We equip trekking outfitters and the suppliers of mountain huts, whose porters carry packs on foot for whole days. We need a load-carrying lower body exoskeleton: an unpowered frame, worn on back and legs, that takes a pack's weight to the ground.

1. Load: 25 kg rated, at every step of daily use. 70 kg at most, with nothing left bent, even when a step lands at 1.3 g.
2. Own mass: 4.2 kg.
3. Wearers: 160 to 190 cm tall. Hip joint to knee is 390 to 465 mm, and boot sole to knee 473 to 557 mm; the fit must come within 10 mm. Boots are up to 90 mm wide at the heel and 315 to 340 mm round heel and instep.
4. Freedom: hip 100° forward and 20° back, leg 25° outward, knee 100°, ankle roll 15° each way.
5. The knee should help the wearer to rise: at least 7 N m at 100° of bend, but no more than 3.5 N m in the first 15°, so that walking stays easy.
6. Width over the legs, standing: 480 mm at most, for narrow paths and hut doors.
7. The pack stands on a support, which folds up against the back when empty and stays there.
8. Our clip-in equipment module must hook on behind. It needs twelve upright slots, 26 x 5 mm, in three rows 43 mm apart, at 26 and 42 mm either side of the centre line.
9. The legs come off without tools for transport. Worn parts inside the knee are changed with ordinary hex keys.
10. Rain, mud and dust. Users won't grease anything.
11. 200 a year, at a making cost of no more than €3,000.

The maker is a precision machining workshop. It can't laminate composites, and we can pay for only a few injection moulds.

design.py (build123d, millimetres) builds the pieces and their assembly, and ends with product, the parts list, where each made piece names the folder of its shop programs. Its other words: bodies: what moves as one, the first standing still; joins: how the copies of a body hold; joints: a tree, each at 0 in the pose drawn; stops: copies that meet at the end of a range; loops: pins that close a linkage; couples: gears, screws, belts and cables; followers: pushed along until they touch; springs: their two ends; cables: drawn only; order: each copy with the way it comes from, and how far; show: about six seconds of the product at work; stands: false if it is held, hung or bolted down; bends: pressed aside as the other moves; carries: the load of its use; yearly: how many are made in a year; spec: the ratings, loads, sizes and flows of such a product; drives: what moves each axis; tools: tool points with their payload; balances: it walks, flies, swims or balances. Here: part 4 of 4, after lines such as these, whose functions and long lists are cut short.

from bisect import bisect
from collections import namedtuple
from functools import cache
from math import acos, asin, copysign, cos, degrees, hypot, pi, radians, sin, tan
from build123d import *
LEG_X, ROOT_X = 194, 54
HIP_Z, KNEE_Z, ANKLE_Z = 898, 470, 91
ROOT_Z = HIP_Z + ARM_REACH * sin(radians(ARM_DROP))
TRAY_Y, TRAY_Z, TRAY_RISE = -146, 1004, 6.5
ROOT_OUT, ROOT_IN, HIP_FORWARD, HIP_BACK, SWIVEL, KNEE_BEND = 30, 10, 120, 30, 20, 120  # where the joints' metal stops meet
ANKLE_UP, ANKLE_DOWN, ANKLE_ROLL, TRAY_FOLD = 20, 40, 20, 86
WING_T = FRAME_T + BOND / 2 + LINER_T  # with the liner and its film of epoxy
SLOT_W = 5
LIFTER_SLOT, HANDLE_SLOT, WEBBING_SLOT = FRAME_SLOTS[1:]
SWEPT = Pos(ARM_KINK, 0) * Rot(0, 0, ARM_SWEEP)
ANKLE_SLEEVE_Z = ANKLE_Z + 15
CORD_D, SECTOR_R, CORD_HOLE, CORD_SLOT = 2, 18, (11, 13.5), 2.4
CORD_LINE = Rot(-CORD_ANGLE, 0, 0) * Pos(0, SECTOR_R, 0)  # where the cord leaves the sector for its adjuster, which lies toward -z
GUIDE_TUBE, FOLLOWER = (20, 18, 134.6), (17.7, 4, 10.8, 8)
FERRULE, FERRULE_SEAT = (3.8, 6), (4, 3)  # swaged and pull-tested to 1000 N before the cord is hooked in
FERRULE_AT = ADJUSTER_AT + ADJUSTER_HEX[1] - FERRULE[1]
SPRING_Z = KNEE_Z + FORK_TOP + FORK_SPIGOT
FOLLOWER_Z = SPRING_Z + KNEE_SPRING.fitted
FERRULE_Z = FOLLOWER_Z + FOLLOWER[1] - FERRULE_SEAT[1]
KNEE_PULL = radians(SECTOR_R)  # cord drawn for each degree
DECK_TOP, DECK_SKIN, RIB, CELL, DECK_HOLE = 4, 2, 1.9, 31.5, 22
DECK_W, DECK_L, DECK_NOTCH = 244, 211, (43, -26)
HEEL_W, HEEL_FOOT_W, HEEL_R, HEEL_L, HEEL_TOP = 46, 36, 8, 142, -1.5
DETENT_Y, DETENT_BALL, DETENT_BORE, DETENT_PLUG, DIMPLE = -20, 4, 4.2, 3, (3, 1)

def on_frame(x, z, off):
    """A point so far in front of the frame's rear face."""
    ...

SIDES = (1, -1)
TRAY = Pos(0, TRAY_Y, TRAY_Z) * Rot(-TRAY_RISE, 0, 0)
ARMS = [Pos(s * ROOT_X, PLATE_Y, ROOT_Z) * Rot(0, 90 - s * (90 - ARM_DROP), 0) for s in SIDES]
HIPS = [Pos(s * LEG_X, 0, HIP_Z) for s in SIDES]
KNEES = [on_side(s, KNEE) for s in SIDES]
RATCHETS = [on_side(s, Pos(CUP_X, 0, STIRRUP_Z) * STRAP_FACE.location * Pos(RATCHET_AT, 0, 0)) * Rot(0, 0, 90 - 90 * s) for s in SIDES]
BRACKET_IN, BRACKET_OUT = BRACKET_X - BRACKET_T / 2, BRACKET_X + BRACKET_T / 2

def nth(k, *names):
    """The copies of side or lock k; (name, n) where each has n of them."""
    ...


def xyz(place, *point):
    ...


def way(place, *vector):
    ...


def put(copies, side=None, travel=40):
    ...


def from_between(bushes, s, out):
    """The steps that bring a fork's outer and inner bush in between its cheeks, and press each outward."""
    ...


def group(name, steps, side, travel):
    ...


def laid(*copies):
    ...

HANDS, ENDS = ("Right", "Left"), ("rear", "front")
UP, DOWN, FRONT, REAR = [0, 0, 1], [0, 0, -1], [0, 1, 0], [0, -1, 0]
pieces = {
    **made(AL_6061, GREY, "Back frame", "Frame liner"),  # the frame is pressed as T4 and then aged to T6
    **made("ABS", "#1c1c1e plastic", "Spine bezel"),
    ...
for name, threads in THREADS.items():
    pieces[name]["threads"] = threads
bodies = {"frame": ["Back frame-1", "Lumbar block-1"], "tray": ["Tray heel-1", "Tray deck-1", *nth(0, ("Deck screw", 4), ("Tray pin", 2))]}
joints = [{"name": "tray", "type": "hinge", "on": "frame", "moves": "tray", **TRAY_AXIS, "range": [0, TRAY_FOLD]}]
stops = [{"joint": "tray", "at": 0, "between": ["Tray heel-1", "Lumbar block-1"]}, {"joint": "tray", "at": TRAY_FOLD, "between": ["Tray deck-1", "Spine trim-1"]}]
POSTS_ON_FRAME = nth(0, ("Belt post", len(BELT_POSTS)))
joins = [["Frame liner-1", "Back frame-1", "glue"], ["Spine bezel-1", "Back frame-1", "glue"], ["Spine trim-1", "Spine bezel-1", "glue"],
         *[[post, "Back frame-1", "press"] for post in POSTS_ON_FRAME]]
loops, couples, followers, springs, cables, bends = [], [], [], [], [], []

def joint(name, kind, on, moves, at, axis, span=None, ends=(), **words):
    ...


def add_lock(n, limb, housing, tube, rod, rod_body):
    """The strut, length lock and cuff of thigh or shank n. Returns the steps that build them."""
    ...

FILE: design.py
def add_leg(k):
    """One side's bodies and joints from the hip root down. Returns the steps that build the leg."""
    s, hand, side, arm, knee = SIDES[k], HANDS[k], HANDS[k].lower(), ARMS[k], KNEES[k]
    one = lambda name: f"{name}-{k + 1}"
    out, inward = [s, 0, 0], [-s, 0, 0]
    hip_arm, thigh, shank, band = [f"{hand} {name}-1" for name in ("hip arm", "thigh housing", "shank housing", "boot band")]
    rod_pins, ferrules, pin_screws, hip_bushes, knee_bushes = [nth(k, (name, 2)) for name in ("Rod pin", "Ferrule", "Pin screw", "Hip bush", "Knee bush")]
    bodies.update({
        f"{side} arm": [hip_arm, *hip_bushes, *nth(k, "Root washer", "Root screw", "Pivot plate", "Arm pin", "Arm knob")],
        f"{side} eye": [pin_screws[0], *nth(k, "Hip eye", "Hip pin")],
        f"{side} thigh rod": [rod_pins[0], *nth(k, "Rod", "Hip sleeve", "Swivel bush", "Lower bush", "Swivel thrust washer", "Swivel pin")],
        f"{side} thigh": [*knee_bushes, *nth(k, "Knee fork", "Stop pad", "Spring guide", "Knee spring")],
        f"{side} follower": [one("Spring follower"), ferrules[0]],
        f"{side} shank": [ferrules[1], pin_screws[1], *nth(k, "Knee tongue", "Cord adjuster", "Knee pin", "Knee cap", "Cap screw")],
        f"{side} shank rod": [rod_pins[1], *nth(k, "Shank rod", "Ankle sleeve", "Rod end", "Lock nut")],
        f"{side} foot": [band, *nth(k, "Rod end ball", "Ankle washer", "Ankle bolt", "Ankle upright", "Stirrup plate", "Sole pad", ("Upright screw", 2),
                                    ("Floor screw", 4), "Band screw", "Ratchet buckle")]})
    joins.extend([*[[b, hip_arm, "press"] for b in hip_bushes], *[[b, one("Knee fork"), "press"] for b in knee_bushes],
                  *[[c, one("Hip sleeve"), "press"] for c in (*nth(k, "Swivel bush", "Lower bush", "Swivel pin"), rod_pins[0])], [rod_pins[1], one("Ankle sleeve"), "press"],
                  [one("Stop pad"), one("Knee fork"), "glue"], [one("Sole pad"), one("Stirrup plate"), "glue"], [one("Ratchet buckle"), band, "clamp"]])
    hip = xyz(HIPS[k], 0, 0, 0)
    joint(f"{side} hip root", "hinge", "frame", f"{side} arm", xyz(arm, 0, 0, 0), [0, -s, 0], [-ROOT_IN, ROOT_OUT], [[one("Pivot plate"), "Lumbar block-1"]] * 2,
          holds_by="hand", lifted=True, after={f"{HANDS[1 - k].lower()} hip root": ROOT_IN})
    joint(f"{side} hip", "hinge", f"{side} arm", f"{side} eye", hip, [1, 0, 0], [-HIP_BACK, HIP_FORWARD], [[one("Hip eye"), hip_arm]] * 2, holds_by="hand", lifted=True)
    joint(f"{side} swivel", "hinge", f"{side} eye", f"{side} thigh rod", hip, [0, 0, -s], [-SWIVEL, SWIVEL], [[one("Swivel pin"), one("Hip eye")]] * 2)
    upper = add_lock(2 * k, f"{side} thigh", thigh, one("Thigh tube"), one("Rod"), f"{side} thigh rod")
    joint(f"{side} knee", "hinge", f"{side} thigh", f"{side} shank", xyz(knee, 0, 0, 0), [-1, 0, 0], [0, KNEE_BEND], [nth(k, "Knee tongue", "Knee fork")] * 2, lifted=True)
    joint(f"{side} follower", "slide", f"{side} thigh", f"{side} follower", [s * LEG_X, 0, FOLLOWER_Z], DOWN, [0, round(KNEE_PULL * KNEE_BEND, 2)])
    lower = add_lock(2 * k + 1, f"{side} shank", shank, one("Shank tube"), one("Shank rod"), f"{side} shank rod")
    # The ball would pitch further: these are the ranges of the wearer's ankle
    joint(f"{side} ankle", "ball", f"{side} shank rod", f"{side} foot", [s * LEG_X, 0, ANKLE_Z], [1, 0, 0],
          {"turn": [-ANKLE_DOWN, ANKLE_UP], "tilt": [-ANKLE_ROLL, ANKLE_ROLL], "lean": [-ANKLE_ROLL, ANKLE_ROLL]}, holds_by="hand", lifted=True)
    couples.append({"follows": f"{side} follower", "drive": f"{side} knee", "ratio": KNEE_PULL, "cable": True})
    springs.append({"copy": one("Knee spring"), "from": [f"{side} thigh", [s * LEG_X, 0, SPRING_Z]], "to": [f"{side} follower", [s * LEG_X, 0, FOLLOWER_Z]]})
    cables.append({"d": CORD_D, "finish": "stainless steel", "through": [
        *[[f"{side} shank", xyz(knee * place, 0, 0, z), way(place, 0, 0, 1)] for place, z in ((CORD_LINE, FERRULE_AT), *[(Rot(a, 0, 0) * CORD_LINE, 0) for a in (0, 22, 44)])],
        [f"{side} thigh", xyz(knee, 0, SECTOR_R, 0), UP], [f"{side} follower", [s * LEG_X, 0, FOLLOWER_Z - FOLLOWER[3]], UP],
        [f"{side} follower", [s * LEG_X, 0, FERRULE_Z + FERRULE[1]], UP]]})
    screws = nth(k, ("Spigot screw", 4))
    hip_end = [put(one("Hip sleeve")), put(one("Rod"), DOWN, 25), put(rod_pins[0], FRONT, 25), *[put(one(name), UP, 35) for name in ("Swivel thrust washer", "Lower bush", "Swivel bush", "Hip eye")],
               put(one("Swivel pin"), out, 20)]
    foot = [put(one("Stirrup plate")), put(one("Ankle upright"), UP), put(nth(k, ("Upright screw", 2)), DOWN, 20), put(band, UP, 100), put(nth(k, ("Floor screw", 4)), UP, 12),
            put(one("Band screw"), inward, 15), put(one("Sole pad"), DOWN, 10), put(one("Ratchet buckle"), way(RATCHETS[k], -1, 0, 0), 75)]
    ankle_end = [put(nth(k, "Rod end", "Rod end ball")), put(one("Lock nut"), UP, 25), put(one("Ankle sleeve"), UP, 25), put(one("Shank rod"), UP, 25), put(rod_pins[1], FRONT, 20)]
    # The finished cord passes through tongue, fork and spring, and adjuster and follower slip on to it by their slots; then the adjuster is backed out to the preload.
    tongue = [put(one("Knee tongue")), put(one("Cord adjuster"), way(CORD_LINE, 0, 0, -1), 30), put(ferrules[1], way(CORD_LINE, 0, 0, -1), 30)]
    knee_unit = [put(one("Knee fork")), *from_between(knee_bushes, s, [0, -40, 0]), put(one("Stop pad"), DOWN, 30), *group(f"{side} tongue", tongue, DOWN, 50),
                 put(one("Knee pin"), inward, 30), put(pin_screws[1], REAR, 20), put(one("Knee cap"), out, 10), put(one("Cap screw"), out, 15),
                 put(one("Knee spring"), UP, 10), put(one("Spring follower"), UP, 15), put(ferrules[0], UP, 10)]
    lower_leg = [*lower["strut"], *group(f"{side} ankle end", ankle_end, DOWN, 170), *lower["lever"]]
    return [*upper["strut"], put(one("Spring guide"), DOWN, 170), *group(f"{side} knee unit", knee_unit, DOWN, 160), put(screws[:2], inward, 15),
            *group(f"{side} lower leg", lower_leg, DOWN, 35), put(screws[2:], FRONT, 15), *group(f"{side} hip end", hip_end, UP, 110), *upper["lever"],
            *group(f"{side} stirrup", foot, inward, 20), put(one("Ankle washer"), out, 10), put(one("Ankle bolt"), out, 30), *upper["cuff"], *lower["cuff"]]


def add_detent(k):
    s, side = SIDES[k], HANDS[k].lower()
    ball, spring = nth(k, "Detent ball", "Detent spring")
    line = lambda x: [s * x, TRAY_Y + DETENT_Y, TRAY_Z]
    bodies[f"{side} detent"] = [ball]
    joint(f"{side} detent", "slide", "frame", f"{side} detent", line(HEEL_W / 2), [s, 0, 0], [-DIMPLE[1], 0])
    joins.append([*nth(k, "Detent plug", "Tray bracket"), "glue"])  # threadlocker
    followers.append({"joint": f"{side} detent", "between": [ball, "Tray heel-1"], "toward": -1})
    springs.append({"copy": spring, "from": ["frame", line(BRACKET_OUT - DETENT_PLUG)], "to": [f"{side} detent", line(HEEL_W / 2 + DETENT_BALL)]})
    return [put(copy, [s, 0, 0], 40) for copy in nth(k, "Tray pin", "Detent ball", "Detent spring", "Detent plug")]


order = [put("Lumbar block-1")]
for k, s in enumerate(SIDES):
    dowels, tray_bushes, (bracket, root_bush) = nth(k, ("Bracket dowel", 2)), nth(k, ("Tray bush", 2)), nth(k, "Tray bracket", "Root bush")
    joins += [*[[copy, "Lumbar block-1", "press"] for copy in (root_bush, *dowels)], *[[b, bracket, "press"] for b in tray_bushes]]
    order += [put(root_bush, REAR, 20), put(nth(k, "Pivot plate"), REAR), *[put(copy, FRONT, 20) for copy in nth(k, "Root thrust washer", "Root washer", "Root screw")],
              put(dowels, REAR, 10), *group(f"bracket {k + 1}", [put(bracket), put(tray_bushes[0], [s, 0, 0], 10), put(tray_bushes[1], [-s, 0, 0], 10)], REAR, 40),
              put(nth(k, "Bracket screw"), FRONT, 20)]
order += [put("Tray heel-1", REAR, 60), *add_detent(0), *add_detent(1),
          *group("lined frame", [put("Back frame-1"), put(POSTS_ON_FRAME, REAR, 12), put("Frame liner-1", FRONT, 10)], FRONT, 40),
          *[put(nth(0, (name, 4)), FRONT, 20) for name in ("Frame washer", "Frame bolt")], put("Spine bezel-1", REAR), put("Spine trim-1", REAR),
          put("Tray deck-1", way(TRAY, 0, 0, 1), 20), put(nth(0, ("Deck screw", 4)), way(TRAY, 0, 0, 1), 15)]
for k, (s, hand, arm) in enumerate(zip(SIDES, HANDS, ARMS)):
    order += [*group(f"{hand.lower()} bushed arm", [put(f"{hand} hip arm-1"), *from_between(nth(k, ("Hip bush", 2)), s, [0, 30, 0])], way(arm * SWEPT, 1, 0, 0), 36),
              put(nth(k, "Arm pin"), way(arm, 0, 0, -s), 20), put(nth(k, "Arm knob"), way(arm * SWEPT, 0, -1, 0), 20),
              *group(f"{hand.lower()} leg", add_leg(k), FRONT, 40), put(nth(k, "Hip pin"), [s, 0, 0], 30), put(nth(2 * k, "Pin screw"), UP, 15)]
order += [put([*nth(0, ("Back pad", 2)), "Lumbar pad-1"], FRONT, 20), *laid("Handle-1"),
          *group("belt", [put("Belt core-1"), *laid("Belt facing-1", "Waist belt-1")], FRONT, 15),
          *[put(nth(0, (name, 4)), FRONT, 15) for name in ("Belt washer", "Belt screw", "Cushion")]]
joins += [["Lumbar pad-1", "Back frame-1", "glue"], ["Belt core-1", "Belt facing-1", "sew"], ["Waist belt-1", "Belt facing-1", "glue"]]
for k, hand in enumerate(HANDS):
    pad, cloth, upper, lower, lifter = [f"{hand} {name}-1" for name in ("shoulder pad", "shoulder facing", "shoulder strap", "shoulder webbing", "load lifter")]
    back_pad, chest, belt, keeper, *locks = nth(k, "Back pad", "Chest strap", "Belt webbing", "Strap keeper", ("Ladder lock", 2))
    cushions, half = nth(k, ("Cushion", 2)), ("socket-1", "plug-1")[k]
    # Webbing, lifters and handle are captive by their sewn eyes, so a shoulder pad hangs on webbing at both ends. Only padding is glued on.
    joins += [[back_pad, "Frame liner-1", "glue"], [cushions[0], back_pad, "glue"], [cushions[1], "Waist belt-1", "glue"], *[[copy, cloth, "glue"] for copy in (pad, back_pad)],
              *[[copy, cloth, "sew"] for copy in (upper, lifter)], *[[copy, upper, "sew"] for copy in (lifter, chest, *locks)],
              [belt, "Belt facing-1", "sew"], ["Chest " + half, chest, "clamp"], ["Belt " + half, belt, "clamp"], [keeper, chest, "clamp"]]
    bends.append([lower, f"{hand} thigh front plate-1"])
    order += [*laid(cloth, pad), put(locks[0], FRONT, 10), put(locks[1], UP, 10), *laid(lifter, upper, lower)]
order += [*[put([f"{name} socket-1", f"{name} plug-1"], FRONT, 10) for name in ("Chest", "Belt")], put(nth(0, ("Strap keeper", 2)), FRONT, 10),
          *laid(*nth(0, ("Chest strap", 2), ("Belt webbing", 2)))]


def stride(lead, hips, knees, ankles, root=0, swivel=0):
    sides = [hand.lower() for hand in (HANDS[lead], HANDS[1 - lead])]
    move = {f"{side} {name}": value for name, values in (("hip", hips), ("knee", knees), ("ankle.turn", ankles), ("hip root", (root, 0)), ("swivel", (swivel, 0)))
            for side, value in zip(sides, values)}
    return {"move": move, "seconds": 0.5}


WALK = [pose for lead in (0, 1) for pose in (stride(lead, (35, 0), (70, 0), (10, 0), 6, 10), stride(lead, (30, -20), (8, 15), (5, -20)))]
LOAD_AT = xyz(TRAY, 0, -DECK_L / 2, DECK_TOP)
LEG_LINE = way(Pos(), *Vector(ROOT_X - LEG_X, 0, ROOT_Z - ANKLE_Z).normalized())  # the greatest load on one leg, 900 N in a step of 1.3 g
SHOULDER_PULL_AT = xyz(Pos(on_frame(LIFTER_SLOT[0], LIFTER_SLOT[1] + SLOT_W, WING_T)), 0, 0, 0)

product = {
    "name": "Load-carrying hiking exoskeleton",
    "yearly": 200,
    "pieces": pieces, "bodies": bodies, "joins": joins, "joints": joints, "stops": stops, "loops": loops, "couples": couples, "followers": followers, "springs": springs,
    "bends": bends,  # a raised thigh pushes the limp webbing aside
    # There is no supply: the only cables are the two knee cords and the four cuff laces.
    "cables": cables,
    "order": order,
    "show": [{"move": {"tray": TRAY_FOLD}, "seconds": 0.8}, {"move": {"tray": 0}, "seconds": 0.8}, *WALK, *WALK[:2],
             {**stride(1, (70, 0), (100, 0), (15, 0), 20, 15), "seconds": 0.9}, {**stride(1, (0, 0), (0, 0), (0, 0)), "seconds": 0.9}],
    "drives": [],  # the wearer moves every axis
    "tools": [{"on": "Tray deck-1", "at": LOAD_AT, "payload_kg": 25}],
    "carries": [{"on": ["Tray deck-1"], "newtons": 250}],
    "balances": True,  # it walks, and the wearer keeps its balance
    "stands": False,  # it is worn
    "spec": {"grams": 4200, "loads": [{"on": "Tray deck-1", "newtons": 690, "way": DOWN, "at": LOAD_AT},
                                      {"joint": "tray", "newton_metres": 96}, {"joint": "right hip root", "newton_metres": 100},
                                      {"on": "Ankle sleeve-1", "newtons": 900, "way": LEG_LINE, "at": [LEG_X, 0, ANKLE_SLEEVE_Z]},
                                      {"on": "Frame liner-1", "newtons": 160, "way": FRONT, "at": SHOULDER_PULL_AT}]},
}
